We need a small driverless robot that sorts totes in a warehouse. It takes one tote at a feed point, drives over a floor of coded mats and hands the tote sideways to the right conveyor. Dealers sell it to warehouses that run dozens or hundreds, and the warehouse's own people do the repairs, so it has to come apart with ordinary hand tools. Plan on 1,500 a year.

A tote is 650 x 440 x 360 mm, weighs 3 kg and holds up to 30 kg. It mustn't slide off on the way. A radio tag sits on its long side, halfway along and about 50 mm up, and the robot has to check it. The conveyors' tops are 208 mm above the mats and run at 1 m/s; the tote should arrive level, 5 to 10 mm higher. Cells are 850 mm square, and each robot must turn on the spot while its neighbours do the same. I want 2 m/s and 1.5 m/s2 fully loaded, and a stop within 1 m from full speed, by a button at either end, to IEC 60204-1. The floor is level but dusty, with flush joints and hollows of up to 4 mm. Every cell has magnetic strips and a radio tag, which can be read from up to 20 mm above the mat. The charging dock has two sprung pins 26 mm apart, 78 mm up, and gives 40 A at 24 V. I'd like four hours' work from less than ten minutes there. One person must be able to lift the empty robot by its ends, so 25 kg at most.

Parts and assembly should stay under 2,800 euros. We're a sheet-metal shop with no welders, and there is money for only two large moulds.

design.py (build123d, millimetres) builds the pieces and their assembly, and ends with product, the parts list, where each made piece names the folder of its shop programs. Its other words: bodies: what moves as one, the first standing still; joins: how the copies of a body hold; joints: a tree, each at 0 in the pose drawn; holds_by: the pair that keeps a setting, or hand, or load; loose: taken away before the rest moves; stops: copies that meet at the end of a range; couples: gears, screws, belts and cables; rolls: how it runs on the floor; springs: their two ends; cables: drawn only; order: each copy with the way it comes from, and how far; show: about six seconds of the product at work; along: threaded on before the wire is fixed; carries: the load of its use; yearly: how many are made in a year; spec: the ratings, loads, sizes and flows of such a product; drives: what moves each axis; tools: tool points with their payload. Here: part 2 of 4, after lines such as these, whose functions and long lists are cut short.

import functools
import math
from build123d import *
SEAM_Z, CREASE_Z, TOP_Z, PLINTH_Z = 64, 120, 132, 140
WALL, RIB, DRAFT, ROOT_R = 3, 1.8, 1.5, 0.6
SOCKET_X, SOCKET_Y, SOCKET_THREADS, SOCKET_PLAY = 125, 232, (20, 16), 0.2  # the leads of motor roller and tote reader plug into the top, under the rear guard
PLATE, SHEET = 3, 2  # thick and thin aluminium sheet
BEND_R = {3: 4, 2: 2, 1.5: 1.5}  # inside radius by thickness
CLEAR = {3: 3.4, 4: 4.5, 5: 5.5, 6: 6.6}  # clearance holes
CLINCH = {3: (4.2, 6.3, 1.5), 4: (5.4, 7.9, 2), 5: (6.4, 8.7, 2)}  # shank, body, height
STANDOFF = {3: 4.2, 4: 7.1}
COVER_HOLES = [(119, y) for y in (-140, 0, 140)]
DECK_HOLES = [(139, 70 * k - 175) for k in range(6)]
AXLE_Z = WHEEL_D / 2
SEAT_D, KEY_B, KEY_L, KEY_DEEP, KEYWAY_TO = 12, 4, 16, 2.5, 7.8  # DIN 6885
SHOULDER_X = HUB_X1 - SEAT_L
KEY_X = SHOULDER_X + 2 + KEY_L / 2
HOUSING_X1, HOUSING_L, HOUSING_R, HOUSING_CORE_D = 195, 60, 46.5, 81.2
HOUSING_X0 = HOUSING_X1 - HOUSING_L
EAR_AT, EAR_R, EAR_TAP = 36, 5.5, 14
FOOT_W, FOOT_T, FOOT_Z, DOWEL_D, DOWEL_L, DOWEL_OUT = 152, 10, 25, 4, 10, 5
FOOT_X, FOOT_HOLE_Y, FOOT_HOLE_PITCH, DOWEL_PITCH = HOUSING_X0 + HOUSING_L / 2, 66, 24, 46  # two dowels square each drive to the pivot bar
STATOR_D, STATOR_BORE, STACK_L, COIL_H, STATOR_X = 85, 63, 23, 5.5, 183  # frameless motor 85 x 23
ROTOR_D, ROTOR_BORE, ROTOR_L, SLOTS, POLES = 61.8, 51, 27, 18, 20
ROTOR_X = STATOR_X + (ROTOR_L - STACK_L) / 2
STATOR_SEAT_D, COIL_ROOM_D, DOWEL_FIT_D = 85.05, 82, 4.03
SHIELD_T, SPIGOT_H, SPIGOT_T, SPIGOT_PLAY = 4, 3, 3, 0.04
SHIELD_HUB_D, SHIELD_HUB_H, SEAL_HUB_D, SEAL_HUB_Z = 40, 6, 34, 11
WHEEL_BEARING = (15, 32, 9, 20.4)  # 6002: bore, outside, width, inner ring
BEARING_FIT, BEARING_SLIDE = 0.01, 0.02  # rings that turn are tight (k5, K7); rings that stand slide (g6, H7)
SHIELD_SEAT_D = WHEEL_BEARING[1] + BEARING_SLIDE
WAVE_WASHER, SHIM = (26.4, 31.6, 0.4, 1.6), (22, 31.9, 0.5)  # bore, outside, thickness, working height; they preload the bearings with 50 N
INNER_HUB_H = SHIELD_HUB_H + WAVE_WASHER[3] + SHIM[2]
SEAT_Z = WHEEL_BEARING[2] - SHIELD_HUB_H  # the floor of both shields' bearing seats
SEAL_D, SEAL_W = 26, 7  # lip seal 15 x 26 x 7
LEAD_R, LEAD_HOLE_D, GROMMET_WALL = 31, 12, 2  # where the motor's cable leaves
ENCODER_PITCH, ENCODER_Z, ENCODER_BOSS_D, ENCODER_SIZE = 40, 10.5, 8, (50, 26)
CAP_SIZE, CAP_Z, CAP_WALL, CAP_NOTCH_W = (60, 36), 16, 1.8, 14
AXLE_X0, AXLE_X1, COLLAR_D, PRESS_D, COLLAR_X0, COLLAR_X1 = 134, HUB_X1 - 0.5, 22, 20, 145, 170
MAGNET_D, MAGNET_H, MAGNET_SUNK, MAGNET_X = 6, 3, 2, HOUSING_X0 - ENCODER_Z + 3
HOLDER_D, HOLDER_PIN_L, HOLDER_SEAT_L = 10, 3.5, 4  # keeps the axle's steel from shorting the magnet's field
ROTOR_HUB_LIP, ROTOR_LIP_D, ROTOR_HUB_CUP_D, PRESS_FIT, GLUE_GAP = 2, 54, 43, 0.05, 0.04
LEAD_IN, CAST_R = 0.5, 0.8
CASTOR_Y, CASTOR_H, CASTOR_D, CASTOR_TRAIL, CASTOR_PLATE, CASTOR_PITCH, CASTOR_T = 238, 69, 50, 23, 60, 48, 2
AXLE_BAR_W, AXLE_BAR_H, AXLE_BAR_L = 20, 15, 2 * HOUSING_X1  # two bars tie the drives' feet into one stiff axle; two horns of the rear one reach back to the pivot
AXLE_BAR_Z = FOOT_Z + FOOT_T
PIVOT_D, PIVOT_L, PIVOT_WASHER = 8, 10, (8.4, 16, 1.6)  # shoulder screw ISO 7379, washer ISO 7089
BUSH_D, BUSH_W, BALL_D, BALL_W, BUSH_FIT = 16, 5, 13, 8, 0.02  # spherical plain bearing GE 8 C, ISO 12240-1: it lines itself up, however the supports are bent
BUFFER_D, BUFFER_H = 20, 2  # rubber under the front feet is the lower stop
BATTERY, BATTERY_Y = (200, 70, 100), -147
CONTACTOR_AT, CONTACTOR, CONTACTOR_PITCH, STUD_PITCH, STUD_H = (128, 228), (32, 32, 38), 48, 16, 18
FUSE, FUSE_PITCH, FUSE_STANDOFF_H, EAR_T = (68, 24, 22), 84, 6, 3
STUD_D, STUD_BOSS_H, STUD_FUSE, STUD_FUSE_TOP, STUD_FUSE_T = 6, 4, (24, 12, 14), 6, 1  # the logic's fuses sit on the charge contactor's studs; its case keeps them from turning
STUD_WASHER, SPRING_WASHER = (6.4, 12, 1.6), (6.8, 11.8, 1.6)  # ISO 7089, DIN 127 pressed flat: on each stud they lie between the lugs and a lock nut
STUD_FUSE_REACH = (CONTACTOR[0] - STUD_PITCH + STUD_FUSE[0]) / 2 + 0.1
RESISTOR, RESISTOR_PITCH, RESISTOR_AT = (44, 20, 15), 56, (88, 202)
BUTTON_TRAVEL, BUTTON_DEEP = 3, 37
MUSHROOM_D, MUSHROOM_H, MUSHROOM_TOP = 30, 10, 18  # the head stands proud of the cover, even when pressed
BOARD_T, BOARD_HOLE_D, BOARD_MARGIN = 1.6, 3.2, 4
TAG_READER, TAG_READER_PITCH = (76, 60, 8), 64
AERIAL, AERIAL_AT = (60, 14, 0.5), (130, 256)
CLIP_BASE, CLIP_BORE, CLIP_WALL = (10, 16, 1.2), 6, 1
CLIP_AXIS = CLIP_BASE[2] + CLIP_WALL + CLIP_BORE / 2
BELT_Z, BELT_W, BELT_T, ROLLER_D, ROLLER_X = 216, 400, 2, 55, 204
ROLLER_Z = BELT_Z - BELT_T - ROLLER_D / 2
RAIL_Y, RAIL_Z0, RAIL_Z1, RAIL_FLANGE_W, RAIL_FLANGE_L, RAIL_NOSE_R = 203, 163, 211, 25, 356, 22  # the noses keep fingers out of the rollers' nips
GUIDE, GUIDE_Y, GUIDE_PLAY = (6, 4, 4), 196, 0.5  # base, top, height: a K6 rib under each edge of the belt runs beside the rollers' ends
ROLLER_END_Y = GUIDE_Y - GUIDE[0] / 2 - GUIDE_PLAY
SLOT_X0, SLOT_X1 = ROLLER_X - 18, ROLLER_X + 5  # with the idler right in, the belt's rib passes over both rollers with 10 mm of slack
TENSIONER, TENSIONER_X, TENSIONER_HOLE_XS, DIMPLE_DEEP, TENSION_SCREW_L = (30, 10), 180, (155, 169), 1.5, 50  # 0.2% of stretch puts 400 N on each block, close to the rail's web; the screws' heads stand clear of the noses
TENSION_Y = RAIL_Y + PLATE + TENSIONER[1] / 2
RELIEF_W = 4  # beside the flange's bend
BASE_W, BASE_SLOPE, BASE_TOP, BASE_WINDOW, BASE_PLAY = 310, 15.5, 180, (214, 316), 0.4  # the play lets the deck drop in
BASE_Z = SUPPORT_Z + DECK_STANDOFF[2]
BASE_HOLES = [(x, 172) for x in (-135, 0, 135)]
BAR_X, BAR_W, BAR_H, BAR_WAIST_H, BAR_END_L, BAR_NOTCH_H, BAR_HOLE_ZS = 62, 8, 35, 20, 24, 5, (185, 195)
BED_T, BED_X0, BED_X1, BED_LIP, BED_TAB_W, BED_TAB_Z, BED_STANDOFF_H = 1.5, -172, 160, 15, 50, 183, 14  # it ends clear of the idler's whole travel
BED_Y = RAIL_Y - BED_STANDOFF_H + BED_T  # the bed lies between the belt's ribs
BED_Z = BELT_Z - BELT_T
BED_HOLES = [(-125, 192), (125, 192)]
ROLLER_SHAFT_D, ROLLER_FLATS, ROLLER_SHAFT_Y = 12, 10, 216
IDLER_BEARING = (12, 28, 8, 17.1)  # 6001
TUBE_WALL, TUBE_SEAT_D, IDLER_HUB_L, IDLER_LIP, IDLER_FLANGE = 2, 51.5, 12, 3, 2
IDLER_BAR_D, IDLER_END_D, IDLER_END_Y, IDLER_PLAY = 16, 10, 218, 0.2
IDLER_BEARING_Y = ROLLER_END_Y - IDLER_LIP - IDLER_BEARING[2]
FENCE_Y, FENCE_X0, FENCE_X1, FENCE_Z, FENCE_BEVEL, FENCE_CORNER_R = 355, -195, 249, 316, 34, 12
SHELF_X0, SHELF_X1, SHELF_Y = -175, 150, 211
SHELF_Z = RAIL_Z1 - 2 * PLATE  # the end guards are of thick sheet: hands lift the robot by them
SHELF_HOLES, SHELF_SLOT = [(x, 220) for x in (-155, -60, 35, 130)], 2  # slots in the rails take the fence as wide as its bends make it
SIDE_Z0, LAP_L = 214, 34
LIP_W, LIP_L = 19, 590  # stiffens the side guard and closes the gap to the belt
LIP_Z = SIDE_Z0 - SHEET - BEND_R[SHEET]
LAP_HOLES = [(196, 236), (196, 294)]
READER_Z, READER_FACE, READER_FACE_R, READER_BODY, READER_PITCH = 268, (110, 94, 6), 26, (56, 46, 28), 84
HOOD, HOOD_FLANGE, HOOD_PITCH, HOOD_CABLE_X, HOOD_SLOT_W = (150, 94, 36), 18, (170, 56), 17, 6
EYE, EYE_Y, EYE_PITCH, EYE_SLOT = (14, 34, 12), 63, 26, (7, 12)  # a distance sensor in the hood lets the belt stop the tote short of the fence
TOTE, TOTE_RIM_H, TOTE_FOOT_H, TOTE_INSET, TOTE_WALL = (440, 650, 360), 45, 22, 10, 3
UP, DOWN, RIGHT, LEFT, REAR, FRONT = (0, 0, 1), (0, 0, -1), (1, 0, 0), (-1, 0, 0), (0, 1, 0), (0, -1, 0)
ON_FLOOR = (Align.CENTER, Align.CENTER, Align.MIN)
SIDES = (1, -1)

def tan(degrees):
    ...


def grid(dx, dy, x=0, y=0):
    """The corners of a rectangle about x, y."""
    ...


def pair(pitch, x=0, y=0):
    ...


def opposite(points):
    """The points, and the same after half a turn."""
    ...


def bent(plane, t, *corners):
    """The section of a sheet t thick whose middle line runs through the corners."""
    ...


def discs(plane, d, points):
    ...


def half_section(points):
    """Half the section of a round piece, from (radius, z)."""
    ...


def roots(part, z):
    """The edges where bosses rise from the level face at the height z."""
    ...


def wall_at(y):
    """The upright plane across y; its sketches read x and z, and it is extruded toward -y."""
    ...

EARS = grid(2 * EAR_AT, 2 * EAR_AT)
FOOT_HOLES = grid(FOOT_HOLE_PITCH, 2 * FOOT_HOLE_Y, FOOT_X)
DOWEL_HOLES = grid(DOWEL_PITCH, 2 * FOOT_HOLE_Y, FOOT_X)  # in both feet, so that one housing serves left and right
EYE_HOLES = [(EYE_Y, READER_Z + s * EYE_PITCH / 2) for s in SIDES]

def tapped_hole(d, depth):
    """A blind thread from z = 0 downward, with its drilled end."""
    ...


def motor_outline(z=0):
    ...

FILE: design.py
def housing_section(stock=0):
    """The extruded profile: a tube with four screw ports and two feet; stock lies on the feet, where the bars sit."""
    top = AXLE_BAR_Z - AXLE_Z
    with BuildSketch() as section:
        add(motor_outline())
        with Locations((0, top)):
            Rectangle(FOOT_W, FOOT_T, align=(Align.CENTER, Align.MAX))
        fillet([v for v in section.vertices() if abs(v.X) > FOOT_W / 2 - 0.01 and v.Y < top - 1], 1)
        if stock:
            with Locations(*pair(2 * FOOT_HOLE_Y, 0, top)):
                Rectangle(AXLE_BAR_W, stock, align=(Align.CENTER, Align.MIN))
        Circle(HOUSING_CORE_D / 2, mode=Mode.SUBTRACT)
    return section.sketch


def make_motor_housing():
    shoulder, r0, r1 = STATOR_X - HOUSING_X0, STATOR_SEAT_D / 2, COIL_ROOM_D / 2
    under = Plane.XZ.offset(AXLE_Z - FOOT_Z)
    with BuildPart() as housing:
        extrude(housing_section(), HOUSING_L)
        bore = [(0, 0), (r0 + LEAD_IN, 0), (r0, LEAD_IN), (r0, shoulder), (r1, shoulder), (r1, HOUSING_L), (0, HOUSING_L)]
        revolve(half_section(bore), Axis.Z, mode=Mode.SUBTRACT)
        with Locations(*[Pos(x, y, HOUSING_L) for x, y in EARS], *[Pos(x, y) * Rot(180, 0, 0) for x, y in EARS]):
            add(tapped_hole(4, EAR_TAP), mode=Mode.SUBTRACT)
        for d, points in ((6, FOOT_HOLES), (DOWEL_D, DOWEL_HOLES)):  # M6; the dowels' holes are reamed
            extrude(discs(under, d, [(y, x - HOUSING_X0) for x, y in points]), -FOOT_T, mode=Mode.SUBTRACT)
    return housing.part


def shield_blank(spigot_d, hub_h, stock=0):
    """What both end shields share: flange, spigot, bearing hub and ribs. z = 0 meets the housing; stock lies on the faces that are turned."""
    with BuildPart() as shield:
        extrude(motor_outline(), SHIELD_T, taper=3)
        if stock:
            extrude(motor_outline(), -2 * stock)
        with BuildSketch():
            Circle(spigot_d / 2 + 1.5 * stock)
        extrude(amount=-SPIGOT_H, taper=3 if stock else 0)
        if not stock:
            chamfer(shield.edges().group_by(Axis.Z)[0], LEAD_IN)
        with BuildSketch(Plane.XY.offset(-SPIGOT_H)):
            Circle(spigot_d / 2 - SPIGOT_T)
        extrude(amount=SPIGOT_H, taper=6, mode=Mode.SUBTRACT)
        with BuildSketch():
            Circle(SHIELD_HUB_D / 2)
        extrude(amount=-hub_h, taper=4)
        with BuildSketch():
            with PolarLocations((SHIELD_HUB_D + spigot_d - 2 * SPIGOT_T) / 4, 4, 45):
                Rectangle((spigot_d - SHIELD_HUB_D) / 2, 3)
        extrude(amount=0.5 - SPIGOT_H, taper=6)
        pockets = shield.faces().filter_by(Plane.XY).filter_by(lambda f: abs(f.center().Z) < 0.01 and 10 < f.center().length < spigot_d / 2)
        fillet(pockets.edges(), CAST_R)
    return shield.part


def ear_holes():
    with BuildPart() as holes:
        extrude(discs(Plane.XY.offset(-1), CLEAR[4] + 0.8, EARS), SHIELD_T + 1, taper=4.5)
    return holes.part


def shield_bore(hub_h, top, stock=0):
    """Seat of the 6002 bearing and, behind its shoulder, of the seal."""
    r0, r1, z0, z1 = SHIELD_SEAT_D / 2, SEAL_D / 2, -hub_h, SEAT_Z
    if stock:
        return half_section([(0, z0), (r0 - 0.2, z0), (r0 - 0.8, z1 - stock), (r1 - 0.2, z1 - stock), (r1 - 0.8, top), (0, top)])
    return half_section([(0, z0), (r0 + LEAD_IN, z0), (r0, z0 + LEAD_IN), (r0, z1), (r1, z1), (r1, top), (0, top)])


OUTER_SPIGOT_D, INNER_SPIGOT_D = COIL_ROOM_D - SPIGOT_PLAY, STATOR_SEAT_D - SPIGOT_PLAY


def make_outer_shield(stock=0):
    with BuildPart() as shield:
        add(shield_blank(OUTER_SPIGOT_D, SHIELD_HUB_H, stock))
        extrude(discs(Plane.XY.offset(SHIELD_T), SEAL_HUB_D, [(0, 0)]), SEAL_HUB_Z - SHIELD_T, taper=3)
        fillet(roots(shield.part, SHIELD_T), CAST_R)
        add(ear_holes(), mode=Mode.SUBTRACT)
        revolve(shield_bore(SHIELD_HUB_H, SEAL_HUB_Z, stock), Axis.Z, mode=Mode.SUBTRACT)
    return shield.part


ENCODER_TAP = 8


def make_inner_shield(stock=0):
    with BuildPart() as shield:
        add(shield_blank(INNER_SPIGOT_D, INNER_HUB_H, stock))
        extrude(discs(Plane.XY.offset(SHIELD_T), SEAL_HUB_D - 1, [(0, 0)]), 2, taper=10)
        extrude(discs(Plane.XY.offset(SHIELD_T), ENCODER_BOSS_D, pair(ENCODER_PITCH)), ENCODER_Z - SHIELD_T, taper=4)
        fillet(roots(shield.part, SHIELD_T), CAST_R)
        add(ear_holes(), mode=Mode.SUBTRACT)
        revolve(shield_bore(INNER_HUB_H, SHIELD_T + 2, stock), Axis.Z, mode=Mode.SUBTRACT)
        extrude(discs(Plane.XY, LEAD_HOLE_D + 0.3, [(0, LEAD_R)]), GROMMET_WALL, taper=4, mode=Mode.SUBTRACT)
        extrude(discs(Plane.XY.offset(GROMMET_WALL), LEAD_HOLE_D + 5, [(0, LEAD_R)]), SHIELD_T - GROMMET_WALL, taper=-10, mode=Mode.SUBTRACT)  # the grommet's seat
        if not stock:
            with Locations(*[(x, y, ENCODER_Z) for x, y in pair(ENCODER_PITCH)]):
                add(tapped_hole(3, ENCODER_TAP), mode=Mode.SUBTRACT)
    return shield.part


INNER_BEARING_X, OUTER_BEARING_X = HOUSING_X0 + INNER_HUB_H, HOUSING_X1 - SHIELD_HUB_H  # the faces that lie on the axle's shoulders
WHEEL_SEAT_D, KEY_SEAT_B, AXLE_TAP, MAGNET_SEAT_D = SEAT_D - 0.02, KEY_B - 0.03, 14, MAGNET_D + 0.05


def make_axle():
    with BuildPart() as axle:
        for d, x0, x1 in ((WHEEL_BEARING[0], AXLE_X0, SHOULDER_X), (PRESS_D, INNER_BEARING_X, OUTER_BEARING_X), (COLLAR_D, COLLAR_X0, COLLAR_X1), (WHEEL_SEAT_D, SHOULDER_X, AXLE_X1)):
            with Locations((0, 0, x0 - AXLE_X0)):
                Cylinder(d / 2, x1 - x0, align=ON_FLOOR)
        rims = axle.edges().filter_by(GeomType.CIRCLE).group_by(Axis.Z)
        chamfer([rims[k].sort_by(SortBy.RADIUS)[-1] for k in (0, -3, -2, -1)], LEAD_IN)
        Cylinder(MAGNET_SEAT_D / 2, HOLDER_SEAT_L, align=ON_FLOOR, mode=Mode.SUBTRACT)
        with Locations((0, 0, AXLE_X1 - AXLE_X0)):
            add(tapped_hole(5, AXLE_TAP), mode=Mode.SUBTRACT)
        with BuildSketch(Plane.YZ.offset(SEAT_D / 2 - KEY_DEEP)):  # keyway DIN 6885, P9
            with Locations((0, KEY_X - AXLE_X0)):
                SlotOverall(KEY_L, KEY_SEAT_B, rotation=90)
        extrude(amount=KEY_B, mode=Mode.SUBTRACT)
    return axle.part


HOLDER_L, HOLDER_CHAMFER = AXLE_X0 - (MAGNET_X + MAGNET_H - MAGNET_SUNK), 0.3


def make_magnet_holder():
    with BuildPart() as holder:  # z = 0 lies on the axle's end
        Cylinder(HOLDER_D / 2, HOLDER_L, align=ON_FLOOR)
        with Locations((0, 0, -HOLDER_PIN_L)):
            Cylinder(MAGNET_D / 2, HOLDER_PIN_L, align=ON_FLOOR)
        chamfer(holder.edges().group_by(Axis.Z)[0], HOLDER_CHAMFER)
        with Locations((0, 0, HOLDER_L - MAGNET_SUNK)):
            Cylinder(MAGNET_SEAT_D / 2, MAGNET_SUNK, align=ON_FLOOR, mode=Mode.SUBTRACT)
    return holder.part


ROTOR_SEAT_D, ROTOR_HUB_BORE, ROTOR_HUB_L, ROTOR_HUB_CUP_L = ROTOR_BORE - GLUE_GAP, PRESS_D - PRESS_FIT, ROTOR_L + ROTOR_HUB_LIP, COLLAR_X1 - ROTOR_X + ROTOR_L


def make_rotor_hub():
    r, bore, web, lip = ROTOR_SEAT_D / 2, ROTOR_HUB_BORE / 2, ROTOR_HUB_CUP_L, ROTOR_LIP_D / 2
    with BuildPart() as hub:
        revolve(half_section([(ROTOR_HUB_CUP_D / 2, 0), (r - LEAD_IN, 0), (r, LEAD_IN), (r, ROTOR_L), (lip, ROTOR_L), (lip, ROTOR_HUB_L),
                              (bore, ROTOR_HUB_L), (bore, web + LEAD_IN), (bore + LEAD_IN, web), (ROTOR_HUB_CUP_D / 2, web)]), Axis.Z)
    return hub.part


CAP_RIM_Z = SHIELD_T + 0.2


def encoder_cap_body(wall):
    with BuildPart() as body:
        with BuildSketch(Plane.XY.offset(CAP_RIM_Z)):
            RectangleRounded(CAP_SIZE[0] - 2 * wall, CAP_SIZE[1] + 2 - 2 * wall, 6 - wall)
        extrude(amount=CAP_Z - CAP_RIM_Z - wall, taper=1.5)
        fillet(body.edges().group_by(Axis.Z)[-1], 2.6 - wall)
    return body.part


def make_encoder_cap():
    with BuildPart() as cap:
        add(encoder_cap_body(0))
        add(encoder_cap_body(CAP_WALL), mode=Mode.SUBTRACT)
        extrude(discs(Plane.XY.offset(CAP_Z - CAP_WALL), 6.6, pair(ENCODER_PITCH)), ENCODER_Z + BOARD_T - CAP_Z + CAP_WALL, taper=2)  # they clamp the board
        fillet(roots(cap.part, CAP_Z - CAP_WALL), ROOT_R)
        extrude(discs(Plane.XY.offset(ENCODER_Z + BOARD_T), CLEAR[3] + 0.2, pair(ENCODER_PITCH)), CAP_Z - ENCODER_Z - BOARD_T, taper=1.5, mode=Mode.SUBTRACT)
        with BuildSketch(wall_at(-CAP_SIZE[1] / 2)):  # the plug's way
            with Locations((0, CAP_RIM_Z)):
                Trapezoid(CAP_NOTCH_W, ENCODER_Z + 1 - CAP_RIM_Z, 85, align=(Align.CENTER, Align.MIN))
        extrude(amount=3, both=True, mode=Mode.SUBTRACT)
    return cap.part


# ================================================================ belt deck
def make_deck_base():
    y, low = RAIL_Y + BASE_PLAY + 1.5 * PLATE, BASE_Z + PLATE / 2
    half = [(y - BASE_SLOPE, low), (y, low + BASE_SLOPE), (y, BASE_TOP)]
    with BuildPart() as base:
        extrude(bent(Plane.YZ, PLATE, *[(-u, v) for u, v in reversed(half)], *half), BASE_W / 2, both=True)
        fillet(base.edges().filter_by(Axis.Y).group_by(Axis.Z)[-1], 12)
        with BuildSketch(Plane.XY.offset(BASE_Z)):
            RectangleRounded(*BASE_WINDOW, 20)
            for d, points in ((CLEAR[5], DECK_HOLES), (11, COVER_HOLES)):
                with Locations(*opposite(points)):
                    Circle(d / 2)
        extrude(amount=PLATE, mode=Mode.SUBTRACT)
        extrude(discs(Plane.XZ, CLEAR[5], BASE_HOLES), y + PLATE, both=True, mode=Mode.SUBTRACT)
    return base.part


BAR_HOLES = [(s * BAR_X, z) for s in SIDES for z in BAR_HOLE_ZS]
TENSIONER_HOLES = [(x, ROLLER_Z) for x in TENSIONER_HOLE_XS]


def make_rear_rail():
    y, top, out = RAIL_Y + PLATE / 2, RAIL_Z1 - PLATE / 2, RAIL_Y + RAIL_FLANGE_W
    bend = BEND_R[PLATE] + PLATE
    with BuildPart() as rail:
        extrude(bent(Plane.YZ, PLATE, (y, RAIL_Z0), (y, top), (out, top)), RAIL_FLANGE_L / 2, both=True)
        fillet(rail.edges().filter_by(lambda e: abs(e.length - PLATE) < 0.01 and abs(e.center().Y - out) < 0.01), 4)
        with BuildSketch(wall_at(RAIL_Y + PLATE)):
            with BuildLine():
                high, low = ROLLER_Z + RAIL_NOSE_R, ROLLER_Z - RAIL_NOSE_R
                nose = ThreePointArc((ROLLER_X, high), (ROLLER_X + RAIL_NOSE_R, ROLLER_Z), (ROLLER_X, low))
                end, ear, root = RAIL_FLANGE_L / 2, RAIL_FLANGE_L / 2 + RELIEF_W, RAIL_Z1 - bend - 0.5
                Polyline(nose @ 1, (end, RAIL_Z0), (0, RAIL_Z0), (0, root), (ear, root), (ear, high), nose @ 0)
            make_face()
            mirror(about=Plane.YZ)
        extrude(amount=PLATE)
        with BuildSketch(wall_at(RAIL_Y + PLATE)):
            with Locations((-ROLLER_X, ROLLER_Z)):  # holds the motor roller's flats; it is open toward the nose, so the roller goes in with its nut and plug on
                Circle(ROLLER_SHAFT_D / 2 + 0.1)
                Rectangle(2 * ROLLER_SHAFT_D, ROLLER_FLATS + 0.2, mode=Mode.INTERSECT)
                Rectangle(RAIL_NOSE_R, ROLLER_FLATS + 0.2, align=(Align.MAX, Align.CENTER))
            SlotCenterPoint(((SLOT_X0 + SLOT_X1) / 2, ROLLER_Z), (SLOT_X1, ROLLER_Z), IDLER_END_D + 0.2)
            for d, points in ((CLINCH[5][0], BASE_HOLES), (CLINCH[4][0], TENSIONER_HOLES), (CLEAR[4], BAR_HOLES + BED_HOLES)):
                with Locations(*points):
                    Circle(d / 2)
        extrude(amount=PLATE, mode=Mode.SUBTRACT)
        with BuildSketch(Plane.XY.offset(RAIL_Z1)):
            with Locations(*SHELF_HOLES):
                SlotCenterToCenter(SHELF_SLOT, CLEAR[4], rotation=90)
        extrude(amount=-PLATE, mode=Mode.SUBTRACT)
    return rail.part


def make_front_rail():
    with BuildPart() as rail:
        mirror(make_rear_rail(), Plane.XZ)
    return rail.part


def make_tension_block():
    long, side = TENSIONER
    r = CLEAR[5] / 2
    with BuildPart() as block:  # x = 0 faces the idler; the dimple holds the screw's tip, and so keeps the shaft from turning
        Box(long, side, side, align=(Align.MAX, Align.CENTER, Align.CENTER))
        extrude(discs(Plane.XZ, CLEAR[4], [(x - TENSIONER_X, 0) for x in TENSIONER_HOLE_XS]), side, both=True, mode=Mode.SUBTRACT)
        revolve(half_section([(0, 0), (0, -r), (-DIMPLE_DEEP, -r), (-DIMPLE_DEEP - r / tan(59), 0)]), Axis.X, mode=Mode.SUBTRACT)
    return block.part


BAR_TAP = 12


def cross_bar_blank():
    top, knee = BED_Z - BED_T, RAIL_Y - BAR_END_L
    low, waist, notch = top - BAR_H, top - BAR_WAIST_H, top - BAR_NOTCH_H  # the belt's ribs pass over the notches
    half = [(knee - (waist - low), waist), (knee, low), (RAIL_Y, low), (RAIL_Y, notch), (BED_Y, notch), (BED_Y, top)]
    with BuildPart() as bar:
        with BuildSketch(Plane.YZ) as outline:
            Polygon(*half, *[(-y, z) for y, z in reversed(half)], align=None)
            fillet(outline.vertices().filter_by(lambda v: abs(v.X) < knee + 1), BAR_W)
        extrude(amount=BAR_W / 2, both=True)
    return bar.part


def make_cross_bar():
    with BuildPart() as bar:
        add(cross_bar_blank())
        with Locations(*[Pos(0, s * RAIL_Y, z) * Rot(-90 * s, 0, 0) for s in SIDES for z in BAR_HOLE_ZS]):
            add(tapped_hole(4, BAR_TAP), mode=Mode.SUBTRACT)
    return bar.part


def make_slider_bed():
    x0, x1, y, z = BED_X0 + BED_T / 2, BED_X1 - BED_T / 2, BED_Y - BED_T / 2, BED_Z - BED_T / 2
    with BuildPart() as bed:
        extrude(bent(Plane.XZ, BED_T, (x0, BED_Z - BED_LIP), (x0, z), (x1, z), (x1, BED_Z - BED_LIP)), BED_Y - BED_T - BEND_R[BED_T], both=True)
        for at, _ in BED_HOLES:
            extrude(bent(Plane.YZ.offset(at), BED_T, (-y, BED_TAB_Z), (-y, z), (y, z), (y, BED_TAB_Z)), BED_TAB_W / 2, both=True)
        fillet(bed.edges().filter_by(Axis.Y).group_by(Axis.Z)[0], 4)
        extrude(discs(Plane.XZ, STANDOFF[4], BED_HOLES), BED_Y, both=True, mode=Mode.SUBTRACT)
    return bed.part


TUBE_L, TUBE_SEAT_L = 2 * (ROLLER_END_Y - IDLER_FLANGE), IDLER_HUB_L + 2


def make_idler_tube():
    z, seat, bore = TUBE_L / 2, TUBE_SEAT_D / 2, ROLLER_D / 2 - TUBE_WALL
    end = [(bore, z - TUBE_SEAT_L), (seat, z - TUBE_SEAT_L), (seat, z - LEAD_IN), (seat + LEAD_IN, z), (ROLLER_D / 2, z)]
    with BuildPart() as tube:
        revolve(half_section(end + [(r, -h) for r, h in reversed(end)]), Axis.Z)
    return tube.part


IDLER_HUB_D, IDLER_FLANGE_D, IDLER_LIP_D, SHAFT_CHAMFER = TUBE_SEAT_D + 0.09, ROLLER_D - 1, IDLER_BEARING[1] - 4, 0.4
IDLER_SEAT_D, IDLER_COLLAR_Y = IDLER_BEARING[0] - BEARING_SLIDE, IDLER_BEARING_Y - IDLER_PLAY  # the standing inner rings slide, so that no stack of sizes clamps the balls


def make_idler_hub():
    r, seat, lip, flange = IDLER_HUB_D / 2, (IDLER_BEARING[1] - BEARING_FIT) / 2, IDLER_LIP_D / 2, IDLER_FLANGE_D / 2
    with BuildPart() as hub:  # z = 0 is the outer face; the seat takes a 6001
        revolve(half_section([(lip, 0), (flange, 0), (flange, IDLER_FLANGE), (r, IDLER_FLANGE), (r, IDLER_HUB_L - LEAD_IN), (r - LEAD_IN, IDLER_HUB_L),
                              (seat + LEAD_IN, IDLER_HUB_L), (seat, IDLER_HUB_L - LEAD_IN), (seat, IDLER_LIP), (lip, IDLER_LIP)]), Axis.Z)
    return hub.part


def make_idler_shaft():
    with BuildPart() as shaft:
        Cylinder(IDLER_BAR_D / 2, 2 * IDLER_COLLAR_Y)
        Cylinder(IDLER_SEAT_D / 2, 2 * (RAIL_Y - IDLER_PLAY))
        Cylinder(IDLER_END_D / 2, 2 * IDLER_END_Y)
        rims = shaft.edges().filter_by(GeomType.CIRCLE).group_by(Axis.Z)
        chamfer([rims[k].sort_by(SortBy.RADIUS)[-1] for k in (0, 1, -2, -1)], SHAFT_CHAMFER)
        extrude(discs(Plane.YZ, 5, [(0, s * TENSION_Y) for s in SIDES]), IDLER_BAR_D, both=True, mode=Mode.SUBTRACT)  # M5 for the tensioning screws
    return shaft.part


# ================================================================ fence
BEVEL_X = FENCE_X1 - SHEET / 2 - FENCE_BEVEL


def make_rear_guard():
    y, low, tangent = FENCE_Y - PLATE / 2, SHELF_Z + PLATE / 2, SHELF_Z + PLATE + BEND_R[PLATE]
    with BuildPart() as guard:
        extrude(bent(Plane.YZ.offset(SHELF_X0), PLATE, (SHELF_Y, low), (y, low), (y, FENCE_Z)), SHELF_X1 - SHELF_X0, dir=RIGHT)
        fillet(guard.edges().filter_by(Axis.Z).group_by(Axis.Y)[0], 5)
        with BuildSketch(wall_at(FENCE_Y)) as plate:
            with Locations((FENCE_X0, tangent)):
                Rectangle(BEVEL_X - FENCE_X0, FENCE_Z - tangent, align=Align.MIN)
            fillet(plate.vertices().group_by(Axis.X)[0], FENCE_CORNER_R)
            with Locations(*LAP_HOLES):
                Circle(CLEAR[4] / 2, mode=Mode.SUBTRACT)
        extrude(amount=PLATE)
        extrude(discs(Plane.XY.offset(SHELF_Z), CLINCH[4][0], SHELF_HOLES), PLATE, mode=Mode.SUBTRACT)
    return guard.part


def make_front_guard():
    with BuildPart() as guard:
        mirror(make_rear_guard(), Plane.XZ)
    return guard.part


def make_side_guard():
    x, y = FENCE_X1 - SHEET / 2, FENCE_Y - PLATE - SHEET / 2
    half = [(x, y - FENCE_BEVEL), (BEVEL_X, y), (BEVEL_X - LAP_L, y)]
    with BuildPart() as guard:
        extrude(bent(Plane.XY.offset(SIDE_Z0), SHEET, *[(u, -v) for u, v in reversed(half)], *half), FENCE_Z - SIDE_Z0, dir=UP)
        fillet(guard.edges().filter_by(Axis.Y).group_by(Axis.X)[0], 5)
        extrude(bent(Plane.XZ, SHEET, (x, FENCE_Z), (x, LIP_Z + SHEET / 2), (FENCE_X1 - LIP_W, LIP_Z + SHEET / 2)), LIP_L / 2, both=True)
        fillet(guard.edges().filter_by(Axis.Z).group_by(Axis.Z)[0], 5)
        extrude(discs(Plane.XZ, CLINCH[4][0], LAP_HOLES), FENCE_Y, both=True, mode=Mode.SUBTRACT)
        with BuildSketch(Plane.YZ.offset(FENCE_X1)):
            with Locations((0, READER_Z)):
                RectangleRounded(READER_BODY[0] + 2, READER_BODY[1] + 2, 4)
            with Locations((EYE_Y, READER_Z)):
                RectangleRounded(*EYE_SLOT, 2)
            for d, points in ((CLEAR[4], pair(READER_PITCH, 0, READER_Z)), (CLINCH[4][0], grid(*HOOD_PITCH, 0, READER_Z)), (CLINCH[3][0], EYE_HOLES)):
                with Locations(*points):
                    Circle(d / 2)
        extrude(amount=-SHEET, mode=Mode.SUBTRACT)
    return guard.part


def make_reader_hood():
    x, y, z, bend = (HOOD[0] - SHEET) / 2, (HOOD[1] - SHEET) / 2, HOOD[2] - SHEET / 2, SHEET + BEND_R[SHEET]
    half = [(x, z), (x, SHEET / 2), (HOOD[0] / 2 + HOOD_FLANGE, SHEET / 2)]
    with BuildPart() as hood:  # z = 0 lies on the side guard, y is up
        extrude(bent(Plane.XZ, SHEET, *[(-u, v) for u, v in reversed(half)], *half), HOOD[1] / 2 - bend, both=True)
        fillet(hood.edges().filter_by(Axis.Z).filter_by(lambda e: abs(e.center().X) > x + HOOD_FLANGE), 4)
        extrude(bent(Plane.YZ, SHEET, (-y, 0.5), (-y, z), (y, z), (y, 0.5)), HOOD[0] / 2 - bend, both=True)
        extrude(discs(Plane.XY, CLEAR[4], grid(*HOOD_PITCH)), SHEET, mode=Mode.SUBTRACT)
        with BuildSketch(wall_at(-HOOD[1] / 2)):  # the lead slips in from the edge with its plug and grommet on
            with Locations((0, HOOD_CABLE_X)):
                Circle(LEAD_HOLE_D / 2)
                Rectangle(HOOD_SLOT_W, HOOD_CABLE_X, align=(Align.CENTER, Align.MAX))
        extrude(amount=-SHEET, mode=Mode.SUBTRACT)
    return hood.part

# ================================================================ bought units
def make_belt():
    with BuildPart() as belt:
        with BuildSketch(Plane.XZ):
            SlotCenterToCenter(2 * ROLLER_X, ROLLER_D + 2 * BELT_T)
            SlotCenterToCenter(2 * ROLLER_X, ROLLER_D, mode=Mode.SUBTRACT)
        extrude(amount=BELT_W / 2, both=True)
        base, top, high = GUIDE
        for s in SIDES:  # guide ribs
            with BuildSketch(wall_at(s * GUIDE_Y + base / 2)):
                SlotCenterToCenter(2 * ROLLER_X, ROLLER_D)
                SlotCenterToCenter(2 * ROLLER_X, ROLLER_D - 2 * high, mode=Mode.SUBTRACT)
            extrude(amount=base)
        crests = belt.edges().filter_by(lambda e: abs(e.center().Y) > 1 and abs((e @ 0).Z) < ROLLER_D / 2 - high + 0.01 and abs((e @ 0).Y - (e @ 1).Y) < 0.01)
        chamfer(crests, (base - top) / 2)
    return belt.part


def make_roller_core():
    with BuildPart() as core:
        Cylinder(ROLLER_SHAFT_D / 2, 2 * ROLLER_SHAFT_Y)
        Box(2 * ROLLER_SHAFT_D, ROLLER_FLATS, 2 * ROLLER_SHAFT_Y, mode=Mode.INTERSECT)
        Cylinder(8, 2 * RAIL_Y)
        with Locations((0, 0, 70)):  # motor and planetary gear
            Cylinder(22, 220)
        with Locations((0, 0, ROLLER_SHAFT_Y)):  # the cable leaves through the shaft
            Hole(4, 30)
    return core.part


def make_roller_tube():
    with BuildPart() as tube:
        Cylinder(ROLLER_D / 2, 2 * ROLLER_END_Y)
        chamfer(tube.edges().filter_by(GeomType.CIRCLE), 0.8)
        Cylinder(20, BELT_W + 2)  # the end caps clear the belt's ribs
        Cylinder(23.5, BELT_W - 28, mode=Mode.SUBTRACT)
        Hole(8.05)
    return tube.part


def make_stator_stack():
    with BuildPart() as stack:
        Cylinder(STATOR_D / 2, STACK_L, align=ON_FLOOR)
        Hole(STATOR_BORE / 2)
        with PolarLocations(STATOR_BORE / 2, SLOTS):
            Box(2.4, 1.2, STACK_L, align=ON_FLOOR, mode=Mode.SUBTRACT)
    return stack.part


def make_stator_windings():
    outer, inner = STATOR_D / 2 - 2.2, STATOR_BORE / 2 + 1.3
    with BuildPart() as windings:
        with Locations((0, 0, -COIL_H), (0, 0, STACK_L)):
            Cylinder(outer, COIL_H, align=ON_FLOOR)
        Hole(inner)
        ends = windings.edges().filter_by(GeomType.CIRCLE).group_by(Axis.Z)
        chamfer(ends[0] + ends[-1], 1.6)
        with Locations((0, 0, -COIL_H), (0, 0, STACK_L + COIL_H)), PolarLocations((outer + inner) / 2, SLOTS):
            Box(outer - inner + 2, 1, 8, mode=Mode.SUBTRACT)
        with Locations((0, LEAD_R + 2, STACK_L + COIL_H)):  # the sleeved splice of the three leads
            Box(9, 10, 4, align=ON_FLOOR)
    return windings.part


def make_rotor():
    with BuildPart() as rotor:
        Cylinder(ROTOR_D / 2, ROTOR_L, align=ON_FLOOR)
        Hole(ROTOR_BORE / 2)
        with PolarLocations(ROTOR_D / 2, POLES):
            Box(6, 0.5, ROTOR_L, align=ON_FLOOR, mode=Mode.SUBTRACT)
    return rotor.part


def make_lip_seal():
    r, out = WHEEL_BEARING[0] / 2, SEAL_D / 2
    with BuildPart() as seal:
        revolve(half_section([(out - 0.4, 0), (out, 0.7), (out, SEAL_W - 0.7), (out - 0.4, SEAL_W), (out - 1.5, SEAL_W), (out - 1.5, 2), (r + 2.1, 2),
                              (r + 2.5, 6), (r + 1.6, 6.6), (r, 5), (r + 1.4, 2), (r + 1.5, 0)]), Axis.Z)
    return seal.part


def make_castor_plate():
    with BuildPart() as plate:
        with BuildSketch():
            RectangleRounded(CASTOR_PLATE, CASTOR_PLATE, 5)
        extrude(amount=-CASTOR_T)
        with Locations(*grid(CASTOR_PITCH, CASTOR_PITCH)):
            Hole(3.1)
        revolve(half_section([(0, -2), (14.4, -2), (18.4, -5.6), (4, -5.6), (4, -12.2), (5.8, -12.2), (3.6, -14), (0, -14)]), Axis.Z)  # upper race and king pin
    return plate.part


CASTOR_AXLE = (-CASTOR_TRAIL, 0, CASTOR_D / 2 - CASTOR_H)


def make_castor_fork():
    crown = -10
    with BuildPart() as fork:
        with BuildSketch(Plane.YZ):
            with Locations((0, crown - CASTOR_H)):
                RectangleRounded(29, 2 * CASTOR_H, 5)
                RectangleRounded(25, 2 * CASTOR_H - 2 * CASTOR_T, 3, mode=Mode.SUBTRACT)
        extrude(amount=CASTOR_D, both=True)
        with BuildSketch(Plane.XZ):
            with BuildLine():
                toe = CenterArc((CASTOR_AXLE[0], CASTOR_AXLE[2]), 7.8, 165, 145)
                Polyline(toe @ 1, (20, crown - 8), (20, crown), (-20, crown), toe @ 0)
            make_face()
        extrude(amount=CASTOR_D, both=True, mode=Mode.INTERSECT)
        with Locations((0, 0, crown)):  # lower race
            Cone(20, 18.4, 4, align=ON_FLOOR)
            Cylinder(4.1, 24, mode=Mode.SUBTRACT)
        with Locations(Location(CASTOR_AXLE, (90, 0, 0))):
            Cylinder(3, 38.6)
        for s in SIDES:  # the axle bolt's head and nut
            with BuildSketch(Plane((CASTOR_AXLE[0], s * 14.5, CASTOR_AXLE[2]), RIGHT, (0, s, 0))):
                RegularPolygon(4.8, 6, major_radius=False)
            extrude(amount=3.9)
    return fork.part


def make_castor_wheel():
    with BuildPart() as wheel:
        with Locations(Location(CASTOR_AXLE, (90, 0, 0))):
            Cylinder(CASTOR_D / 2, 20)
            fillet(wheel.edges().filter_by(GeomType.CIRCLE), 3.2)
            with Locations((0, 0, 10), (0, 0, -10)):
                Cylinder(19, 3, mode=Mode.SUBTRACT)
            Cylinder(12, 20)  # the hub, with a 626 bearing in each side
            with Locations((0, 0, 10), (0, 0, -10)):
                Cylinder(9.5, 1, mode=Mode.SUBTRACT)
            Cylinder(4.5, 24.6)
            Cylinder(3.1, 30, mode=Mode.SUBTRACT)
    return wheel.part


BATTERY_LEADS = {"plus": (75, -1, 66), "minus": (70, 1, 80), "charge minus": (-92, 1, 58), "switch": (-50, -1, 88)}  # x, side, height


def make_battery():
    with BuildPart() as battery:
        Box(*BATTERY, align=ON_FLOOR)
        fillet(battery.edges(), 3)
        with Locations(*[Location((x, s * BATTERY[1] / 2, z), (90, 0, 0)) for x, s, z in BATTERY_LEADS.values()]):
            Cylinder(5, 6)  # screw terminals under their boots
    return battery.part


def eared_box(size, pitch):
    """A case that two screws hold by its ears."""
    with BuildPart() as case:
        Box(*size, align=ON_FLOOR)
        fillet(case.edges().filter_by(Axis.Z), 3)
        with BuildSketch():
            SlotCenterToCenter(pitch, 12)
        extrude(amount=EAR_T)
        with Locations(*pair(pitch)):
            Hole(CLEAR[4] / 2)
    return case.part


def make_contactor():
    with BuildPart() as contactor:
        add(eared_box(CONTACTOR, CONTACTOR_PITCH))
        with Locations(*[(x, y, CONTACTOR[2]) for x, y in pair(STUD_PITCH)]):
            Cylinder(5.5, STUD_BOSS_H, align=ON_FLOOR)
            Cylinder(STUD_D / 2, STUD_H, align=ON_FLOOR)
        with Locations((0, -11, CONTACTOR[2])):  # the coil's socket
            Box(9, 6, 6, align=ON_FLOOR)
    return contactor.part


def make_fuse_holder():
    return eared_box(FUSE, FUSE_PITCH)


def make_stud_fuse():
    with BuildPart() as holder:  # z = 0 lies on the stud's boss
        with Locations((STUD_FUSE_REACH, 0, STUD_FUSE_TOP - STUD_FUSE[2])):
            Box(*STUD_FUSE, align=ON_FLOOR)
        fillet(holder.edges().filter_by(Axis.Z).group_by(Axis.X)[-1], 2)
        with BuildSketch():
            SlotCenterPoint((STUD_FUSE_REACH / 2, 0), (0, 0), 11)
        extrude(amount=STUD_FUSE_T)
        Hole(CLEAR[STUD_D] / 2)
    return holder.part


def make_brake_resistor():
    return eared_box(RESISTOR, RESISTOR_PITCH)


def make_button_body():
    with BuildPart() as body:
        Cylinder(12.5, 2.2, align=ON_FLOOR)
        chamfer(body.edges().sort_by(Axis.Z)[-1], 0.8)
        with Locations(Rot(180, 0, 0)):
            Cylinder(11, 16, align=ON_FLOOR)
            Cylinder(10, 30, align=ON_FLOOR)
            with GridLocations(5.5, 0, 3, 1):
                Box(0.5, 2.8, BUTTON_DEEP, align=ON_FLOOR)
        with Locations((0, 0, -0.4 - BUTTON_TRAVEL)):
            Cylinder(8.6, 9, align=ON_FLOOR, mode=Mode.SUBTRACT)
    return body.part


def make_button_cap():
    with BuildPart() as cap:
        with Locations((0, 0, -0.3)):
            Cylinder(8.5, MUSHROOM_TOP - 1, align=ON_FLOOR)
        with Locations((0, 0, MUSHROOM_TOP - MUSHROOM_H)):
            Cylinder(MUSHROOM_D / 2, MUSHROOM_H, align=ON_FLOOR)
        fillet(cap.edges().sort_by(Axis.Z)[-1], 3)
    return cap.part


def make_tag_reader():
    with BuildPart() as reader:
        Box(*TAG_READER, align=ON_FLOOR)
        fillet(reader.edges().filter_by(Axis.Z), 5)
        with Locations(*pair(TAG_READER_PITCH)):
            Hole(CLEAR[3] / 2)
    return reader.part


def make_tote_reader():
    with BuildPart() as reader:  # z = 0 lies on the side guard's inner face
        with BuildSketch():
            RectangleRounded(*READER_FACE[:2], READER_FACE_R)
        extrude(amount=-READER_FACE[2])
        fillet(reader.edges().group_by(Axis.Z)[0], 2)
        with BuildSketch():
            RectangleRounded(*READER_BODY[:2], 4)
        extrude(amount=READER_BODY[2])
        with Locations(*pair(READER_PITCH)):
            Hole(4 / 2, READER_FACE[2] - 1)  # M4
    return reader.part


def make_tote_sensor():
    with BuildPart() as sensor:  # z = 0 lies on the side guard's outer face
        Box(*EYE, align=ON_FLOOR)
        fillet(sensor.edges().filter_by(Axis.Z), 2)
        with BuildSketch():  # its lens stands in the slot
            RectangleRounded(EYE_SLOT[0] - 1, EYE_SLOT[1] - 1, 2)
        extrude(amount=0.5 - SHEET)
        with Locations(*[(0, s * EYE_PITCH / 2) for s in SIDES]):
            Hole(CLEAR[3] / 2)
    return sensor.part


def make_aerial():
    with BuildPart() as aerial:
        Box(*AERIAL, align=(Align.CENTER, Align.CENTER, Align.MAX))
    return aerial.part


SOCKET_TAIL, SOCKET_FLANGE_H, SOCKET_DEEP, PLUG_THREAD_L, PLUG_ARM_D = 15, 4, 9, 8.5, 19
READER_LINK = (12, 20, 29)  # coupling thread, outside, arm: M12 round connector, IEC 61076-2-101
ROLLER_LINK = (17, 22, 32)  # M17 hybrid connector for motors
PLUG_Z, PLUG_AXIS = TOP_Z + SOCKET_FLANGE_H, 18


def deck_socket(panel_thread):
    with BuildPart() as socket:
        Cylinder(panel_thread / 2 + 2, SOCKET_FLANGE_H, align=ON_FLOOR)
        chamfer(socket.edges().group_by(Axis.Z)[-1], 0.4)
        with Locations((0, 0, -SOCKET_TAIL)):
            Cylinder(panel_thread / 2, SOCKET_TAIL, align=ON_FLOOR)
    return socket.part


def make_roller_socket():
    with BuildPart() as socket:
        add(deck_socket(SOCKET_THREADS[0]))
        with Locations((0, 0, SOCKET_FLANGE_H)):
            Cylinder(ROLLER_LINK[0] / 2, PLUG_THREAD_L, align=ON_FLOOR)
    return socket.part


def make_reader_socket():
    with BuildPart() as socket:
        add(deck_socket(SOCKET_THREADS[1]))
        with Locations((0, 0, SOCKET_FLANGE_H)):
            Hole(READER_LINK[0] / 2, SOCKET_DEEP)
    return socket.part


def deck_plug(outside, arm):  # the coupling ring turns on the body, and is drawn as one with it
    with BuildPart() as plug:  # z = 0 lies on the socket's flange
        Cylinder(outside / 2, PLUG_AXIS + PLUG_ARM_D / 2 + 0.5, align=ON_FLOOR)
        fillet(plug.edges().group_by(Axis.Z)[-1], 0.4)
        extrude(discs(Plane.YZ, PLUG_ARM_D, [(0, PLUG_AXIS)]), arm, taper=3)
    return plug.part


def make_roller_plug():
    with BuildPart() as plug:
        add(deck_plug(*ROLLER_LINK[1:]))
        Cylinder(ROLLER_LINK[0] / 2, SOCKET_DEEP, align=ON_FLOOR, mode=Mode.SUBTRACT)
    return plug.part


def make_reader_plug():
    with BuildPart() as plug:
        add(deck_plug(*READER_LINK[1:]))
        with Locations((0, 0, -PLUG_THREAD_L)):
            Cylinder(READER_LINK[0] / 2, PLUG_THREAD_L, align=ON_FLOOR)
    return plug.part


def make_cable_clip():
    with BuildPart() as clip:  # the cable runs along y
        Box(*CLIP_BASE, align=ON_FLOOR)
        with BuildSketch(Plane.XZ):
            Rectangle(CLIP_BORE / 2, CLIP_AXIS, align=(Align.CENTER, Align.MIN))
            with Locations((0, CLIP_AXIS)):
                Circle(CLIP_BORE / 2 + CLIP_WALL)
                Circle(CLIP_BORE / 2, mode=Mode.SUBTRACT)
                Rectangle(1, CLIP_BORE, align=(Align.CENTER, Align.MIN), mode=Mode.SUBTRACT)
        extrude(amount=CLIP_BASE[1] / 4, both=True)
    return clip.part


def make_tote():
    w, l, h = TOTE
    inner = (w - 2 * TOTE_INSET, l - 2 * TOTE_INSET)
    with BuildPart() as tote:
        Box(*inner, h, align=ON_FLOOR)
        for z, high in ((0, TOTE_FOOT_H), (h - TOTE_RIM_H, TOTE_RIM_H)):  # floor frame and top frame
            with BuildSketch(Plane.XY.offset(z)):
                RectangleRounded(w, l, 8)
            extrude(amount=high)
        with Locations((0, 0, h / 2 - 12)):  # the long walls' hinge
            Box(w - 6, inner[1], 10)
        with Locations(*grid(w - 2 * TOTE_INSET - 44, 0)[::2]):  # ribbed posts of the end walls
            with Locations((-20, 0), (20, 0)):
                Box(4, l - 4, h - 1, align=ON_FLOOR)
            with Locations(*[(0, 0, 70 + 50 * k) for k in range(5)]):
                Box(40, l - 4, 4)
        for s in SIDES:  # grips
            with BuildSketch(wall_at(s * l / 2)):
                with Locations((0, h - TOTE_RIM_H - 1)):
                    Trapezoid(170, 17, 45, align=(Align.CENTER, Align.MIN))
            extrude(amount=TOTE_INSET, both=True, mode=Mode.SUBTRACT)
        with Locations(*[(x, y, h - TOTE_RIM_H / 2) for x, y in grid(w, l - 44)]):
            Box(12, 30, 24, mode=Mode.SUBTRACT)
        with Locations((0, 0, 2 * TOTE_WALL)):
            Box(inner[0] - 2 * TOTE_WALL, inner[1] - 2 * TOTE_WALL, h, align=ON_FLOOR, mode=Mode.SUBTRACT)
    return tote.part


# ================================================================ standard parts
BUTTON_HEADS = {3: (5.7, 1.65, 2), 4: (7.6, 2.2, 2.5), 5: (9.5, 2.75, 3), 6: (10.5, 3.3, 4)}  # ISO 7380: head, height, key
SOCKET_HEADS = {3: (5.5, 3, 2.5), 4: (7, 4, 3)}  # ISO 4762
NUTS = {3: (5.5, 2.4), 5: (8, 4.7), 6: (10, 5.2), 12: (18, 6), 16: (19, 3), 20: (24, 3), 22: (25, 3)}  # across flats, height


@functools.cache
def screw(d, length, socket=False):
    head, high, key = (SOCKET_HEADS if socket else BUTTON_HEADS)[d]
    with BuildPart() as part:
        with BuildSketch(Plane.XZ):
            with BuildLine():
                rim = (head / 2, high * (0.9 if socket else 0.15))
                top = (head * 0.45, high) if socket else (key * 0.62, high)
                Polyline(top, (0, high), (0, -length), (0.38 * d, -length), (d / 2, 0.12 * d - length), (d / 2, 0), (head / 2, 0), rim)
                Line(rim, top) if socket else RadiusArc(rim, top, -0.55 * head)
            make_face()
        revolve(axis=Axis.Z)
        with BuildSketch(Plane.XY.offset(high)):
            RegularPolygon(key / 2, 6, major_radius=False)
        extrude(amount=-0.6 * high, mode=Mode.SUBTRACT)
    return part.part


@functools.cache
def flanged_screw(length):
    """ISO 7380-2, M4: the collar spreads its load on plastics."""
    with BuildPart() as part:
        add(screw(4, length))
        Cylinder(9.4 / 2, 0.8, align=ON_FLOOR)
    return part.part


@functools.cache
def hexagon_bolt(d, length):
    with BuildPart() as part:
        with BuildSketch():
            RegularPolygon(NUTS[d][0] / 2, 6, major_radius=False)
        extrude(amount=0.7 * d)
        with Locations((0, 0, -length)):
            Cylinder(d / 2, length, align=ON_FLOOR)
        chamfer(part.edges().group_by(Axis.Z)[0], 0.12 * d)
    return part.part


@functools.cache
def tapping_screw(length):
    with BuildPart() as part:
        revolve(half_section([(0, -length), (0.3, -length), (1.45, 2.3 - length), (1.45, 0), (2.75, 0), (2.75, 1.4), (1.8, 2.4), (0, 2.4)]), Axis.Z)
        with Locations((0, 0, 2.4)), PolarLocations(0, 2, angular_range=180):
            Box(3, 0.7, 2.6, mode=Mode.SUBTRACT)
    return part.part


@functools.cache
def nut(d):
    flats, high = NUTS[d]
    with BuildPart() as part:
        with BuildSketch():
            RegularPolygon(flats / 2, 6, major_radius=False)
            Circle(d / 2, mode=Mode.SUBTRACT)
        extrude(amount=high)
    return part.part


LOCK_NUT_H, LOCK_NUT_COLLAR_D = 7, 9.4
FLANGE_NUT_H, FLANGE_NUT_D, FLANGE_NUT_EDGE = 6, 14.2, 1.1


@functools.cache
def lock_nut():
    """ISO 7040, M6: a nylon ring lies in its collar."""
    with BuildPart() as part:
        add(nut(6))
        Cylinder(LOCK_NUT_COLLAR_D / 2, LOCK_NUT_H, align=ON_FLOOR)
        chamfer(part.edges().group_by(Axis.Z)[-1], 0.7)
        Hole(6 / 2)
    return part.part


def make_flange_nut():  # the teeth under its flange are left off
    flats, r = NUTS[6][0], FLANGE_NUT_D / 2
    with BuildPart() as part:
        with BuildSketch():
            RegularPolygon(flats / 2, 6, major_radius=False)
        extrude(amount=FLANGE_NUT_H)
        revolve(half_section([(0, 0), (r, 0), (r, FLANGE_NUT_EDGE), (flats / 2 - 1, 2 * FLANGE_NUT_EDGE), (0, 2 * FLANGE_NUT_EDGE)]), Axis.Z)
        Hole(6 / 2)
    return part.part


SHOULDER_HEAD, SHOULDER_KEY, SHOULDER_NECK, SHOULDER_RELIEF, SHOULDER_THREAD_L = (13, 5.5), (4, 3.3), (4.6, 2.6), (7.5, 2), 11  # across, long


def make_shoulder_screw():
    with BuildPart() as part:  # z = 0 is the shoulder's end, which seats on the horn
        for d, z0, z1 in ((6, -SHOULDER_THREAD_L, -SHOULDER_NECK[1]), (SHOULDER_NECK[0], -SHOULDER_NECK[1], 0), (PIVOT_D, 0, PIVOT_L - SHOULDER_RELIEF[1]),
                          (SHOULDER_RELIEF[0], 0, PIVOT_L), (SHOULDER_HEAD[0], PIVOT_L, PIVOT_L + SHOULDER_HEAD[1])):
            with Locations((0, 0, z0)):
                Cylinder(d / 2, z1 - z0, align=ON_FLOOR)
        chamfer(part.edges().group_by(Axis.Z)[0] + part.edges().group_by(Axis.Z)[-1], LEAD_IN)
        with BuildSketch(Plane.XY.offset(PIVOT_L + SHOULDER_HEAD[1])):
            RegularPolygon(SHOULDER_KEY[0] / 2, 6, major_radius=False)
        extrude(amount=-SHOULDER_KEY[1], mode=Mode.SUBTRACT)
    return part.part


def make_spring_washer():
    with BuildPart() as washer:
        add(ring(*SPRING_WASHER))
        with Locations(Location((SPRING_WASHER[1] / 2, 0, SPRING_WASHER[2] / 2), (30, 0, 0))):  # the slanting split
            Box(SPRING_WASHER[1] / 2, 0.4, 4 * SPRING_WASHER[2], mode=Mode.SUBTRACT)
    return washer.part


@functools.cache
def ring(bore, outside, high):
    """Washers, spacers, standoffs and bearing rings."""
    with BuildPart() as part:
        Cylinder(outside / 2, high, align=ON_FLOOR)
        Hole(bore / 2)
    return part.part


@functools.cache
def pin(d, length, bevel=0.3):
    with BuildPart() as part:
        Cylinder(d / 2, length, align=ON_FLOOR)
        chamfer(part.edges().filter_by(GeomType.CIRCLE), bevel)
    return part.part


@functools.cache
def clinch_nut(d):
    shank, body, high = CLINCH[d]
    with BuildPart() as part:
        revolve(half_section([(d / 2, -0.9), (shank / 2, -0.9), (shank / 2, 0), (body / 2, 0), (body / 2, high), (d / 2, high)]), Axis.Z)
    return part.part


def make_wave_washer():
    bore, outside, t, high = WAVE_WASHER
    wave, turns = (high - t) / 2, [math.radians(10 * k) for k in range(36)]
    rims = [Edge.make_spline([(d / 2 * math.cos(a), d / 2 * math.sin(a), wave + wave * math.cos(3 * a)) for a in turns], periodic=True) for d in (bore, outside)]
    with BuildPart() as washer:
        extrude(Face.make_surface_from_curves(*rims), amount=t, dir=UP)
    return washer.part


def inner_ring(bearing):
    return ring(bearing[0], bearing[3], bearing[2])


def outer_ring(bearing):
    return ring(bearing[3] + 0.1, bearing[1], bearing[2])


RUBBER_GROMMET_HOLE = 12  # hole in the panel
RUBBER_GROMMET_T = 2  # panel thickness
RUBBER_GROMMET_BORE = 8  # bore, for the cable
RUBBER_GROMMET_OD = 16  # flange diameter
RUBBER_GROMMET_F = 2  # flange thickness, each side
RUBBER_GROMMET_H = 6  # height over all
RUBBER_GROMMET_SKIN = 0  # skin that closes the bore at the outer face, 0 if open


def make_rubber_grommet_grommet():
    with BuildPart() as grommet:
        with Locations((0, 0, RUBBER_GROMMET_F / 2), (0, 0, -RUBBER_GROMMET_T - RUBBER_GROMMET_F / 2)):
            Cylinder(RUBBER_GROMMET_OD / 2, RUBBER_GROMMET_F)
        fillet(grommet.edges(), 0.4 * RUBBER_GROMMET_F)
        with Locations((0, 0, -RUBBER_GROMMET_T / 2)):
            Cylinder(RUBBER_GROMMET_HOLE / 2, RUBBER_GROMMET_T)  # the groove that the panel sits in
        with Locations((0, 0, RUBBER_GROMMET_F - RUBBER_GROMMET_SKIN)):
            Cylinder(RUBBER_GROMMET_BORE / 2, RUBBER_GROMMET_H - RUBBER_GROMMET_SKIN, align=(Align.CENTER, Align.CENTER, Align.MAX), mode=Mode.SUBTRACT)
        rims = grommet.edges().filter_by(GeomType.CIRCLE).filter_by(lambda e: abs(e.radius - RUBBER_GROMMET_BORE / 2) < 0.01).sort_by(Axis.Z)
        fillet(rims[:1] if RUBBER_GROMMET_SKIN else rims, 0.2 * RUBBER_GROMMET_F)
    return grommet.part


def make_bush():
    with BuildPart() as bush:  # the bearing's outer ring, lined with PTFE
        Cylinder(BUSH_D / 2, BUSH_W)
        chamfer(bush.edges().filter_by(GeomType.CIRCLE), 0.3)
        Sphere((BALL_D + BEARING_SLIDE) / 2, mode=Mode.SUBTRACT)
    return bush.part


def make_pivot_ball():
    with BuildPart() as ball:  # its inner ring
        Sphere(BALL_D / 2)
        Cylinder(BALL_D, BALL_W, mode=Mode.INTERSECT)
        Hole(PIVOT_D / 2)
    return ball.part


def make_buffer():
    with BuildPart() as buffer:
        with BuildSketch():
            Circle(BUFFER_D / 2)
        extrude(amount=-BUFFER_H, taper=35)
    return buffer.part


ROCKER_SWITCH_L = 21  # rim length, in front of the panel
ROCKER_SWITCH_W = 24  # rim width
ROCKER_SWITCH_RIM = 2  # rim thickness
ROCKER_SWITCH_CUT_L = 19.2  # cut-out length
ROCKER_SWITCH_CUT_W = 22  # cut-out width
ROCKER_SWITCH_PANEL_MIN = 0.8  # thinnest panel
ROCKER_SWITCH_PANEL_MAX = 2.5  # thickest panel
ROCKER_SWITCH_DEPTH = 12.5  # body depth behind the panel's front, without the tabs
ROCKER_SWITCH_TILT = 10  # tilt of the rocker to either side
ROCKER_SWITCH_TAB_W = 4.8  # width of the push-on tabs
ROCKER_SWITCH_TAB_L = 7.5  # length of the tabs
ROCKER_SWITCH_TABS = [[0, -5.5], [0, 5.5], [7, -5.5], [7, 5.5]]  # tabs' places, x and y


def make_rocker_switch_housing():
    with BuildPart() as housing:
        with Locations((0, 0, ROCKER_SWITCH_RIM / 2)):
            Box(ROCKER_SWITCH_L, ROCKER_SWITCH_W, ROCKER_SWITCH_RIM)
        fillet(housing.edges().filter_by(Axis.Z), 1)
        chamfer(housing.faces().sort_by(Axis.Z)[-1].edges(), 0.5)
        with Locations((0, 0, -ROCKER_SWITCH_DEPTH / 2)):
            Box(ROCKER_SWITCH_CUT_L - 0.3, ROCKER_SWITCH_CUT_W - 0.3, ROCKER_SWITCH_DEPTH)
        with BuildSketch(Plane.XZ):  # snap wedges at both ends; their slopes take every panel thickness
            end = ROCKER_SWITCH_CUT_L / 2 - 0.2
            Polygon((end, -ROCKER_SWITCH_PANEL_MIN), (end + 0.75, -ROCKER_SWITCH_PANEL_MAX - 0.4), (end, -ROCKER_SWITCH_DEPTH * 0.65), align=None)
            mirror(about=Plane.YZ)
        extrude(amount=ROCKER_SWITCH_CUT_W * 0.22, both=True)
        with Locations((0, 0, -2.5 - ROCKER_SWITCH_L / 10)):  # well for the rocker
            Box(ROCKER_SWITCH_CUT_L - 2.3, ROCKER_SWITCH_CUT_W - 1.7, ROCKER_SWITCH_L, align=(Align.CENTER, Align.CENTER, Align.MIN), mode=Mode.SUBTRACT)
        with Locations(Location((0, 0, ROCKER_SWITCH_RIM / 2), (90, 0, 0))):
            Cylinder(0.65, ROCKER_SWITCH_CUT_W - 0.8, mode=Mode.SUBTRACT)  # the rocker's pivots snap in here
        with Locations(*[(x, y, -ROCKER_SWITCH_DEPTH - ROCKER_SWITCH_TAB_L / 2) for x, y in ROCKER_SWITCH_TABS]):
            Box(0.8, ROCKER_SWITCH_TAB_W, ROCKER_SWITCH_TAB_L)
        with Locations(*[Location((x, y, -ROCKER_SWITCH_DEPTH - ROCKER_SWITCH_TAB_L * 0.6), (0, 90, 0)) for x, y in ROCKER_SWITCH_TABS]):
            Cylinder(ROCKER_SWITCH_TAB_W / 7, 2, mode=Mode.SUBTRACT)
    return housing.part


def make_rocker_switch_rocker():
    r, slope = ROCKER_SWITCH_CUT_L / 2 - 1.3, tan(ROCKER_SWITCH_TILT)
    top = ROCKER_SWITCH_RIM / 2 + 0.3  # height of the V's bottom above the pivot
    with BuildPart() as level:
        with BuildSketch(Plane.XZ):
            Circle(r)
            Polygon((0, top), (r, top + r * slope), (r, -2), (-r, -2), (-r, top + r * slope), align=None, mode=Mode.INTERSECT)
        extrude(amount=ROCKER_SWITCH_CUT_W / 2 - 1, both=True)
        with Locations(Location((0, 0, 0), (90, 0, 0))):
            Cylinder(0.6, ROCKER_SWITCH_CUT_W - 0.9)
    with BuildPart() as rocker:
        with Locations(Location((0, 0, ROCKER_SWITCH_RIM / 2), (0, ROCKER_SWITCH_TILT, 0))):
            add(level.part)
    return rocker.part


def make_key():
    with BuildPart() as key:
        with BuildSketch():
            SlotOverall(KEY_L, KEY_B)
        extrude(amount=KEY_B)
    return key.part


CONTACT_LUG, STUD_LUG = (5.3, 9.5, 8.3), (6.4, 12, 13)  # M5, M6: hole in the ring, its outer diameter, from the stud's axis to the sleeve
RING_TERMINAL_T = 1  # ring thickness
RING_TERMINAL_H = 13.5  # sleeve length
RING_TERMINAL_BARREL = 5.6  # barrel's outer diameter; its bore is BARREL - 2 T
RING_TERMINAL_BARRELL = 6.2  # barrel length
RING_TERMINAL_SLEEVE = 6.7  # sleeve diameter before crimping
LUG_L, STUD_LUG_L, LUG_AXIS = CONTACT_LUG[2] + RING_TERMINAL_H, STUD_LUG[2] + RING_TERMINAL_H, RING_TERMINAL_BARREL / 2


def make_ring_terminal_terminal(size):
    hole, outside, reach = size
    with BuildPart() as terminal:
        with BuildSketch():
            Circle(outside / 2)
            with Locations((reach / 2 - 0.1, 0)):
                Rectangle(reach - 0.2, 0.85 * RING_TERMINAL_BARREL)  # the neck, which runs into the barrel
            Circle(hole / 2, mode=Mode.SUBTRACT)
        extrude(amount=RING_TERMINAL_T)
        with BuildSketch(Plane.YZ.offset(reach - 0.8)):
            with Locations((0, RING_TERMINAL_BARREL / 2)):
                Circle(RING_TERMINAL_BARREL / 2)
                Circle(RING_TERMINAL_BARREL / 2 - RING_TERMINAL_T, mode=Mode.SUBTRACT)
        extrude(amount=RING_TERMINAL_BARRELL)
    return terminal.part


def make_ring_terminal_sleeve(size):
    with BuildPart() as sleeve:
        with BuildSketch(Plane.YZ.offset(size[2])):
            with Locations((0, RING_TERMINAL_BARREL / 2)):
                Circle(RING_TERMINAL_SLEEVE / 2)
                Circle(RING_TERMINAL_BARREL / 2 + 0.03, mode=Mode.SUBTRACT)
        extrude(amount=RING_TERMINAL_H)
        fillet(sleeve.edges().filter_by(GeomType.CIRCLE).group_by(Axis.X)[-1].sort_by(SortBy.RADIUS)[-1], 0.2)
    return sleeve.part
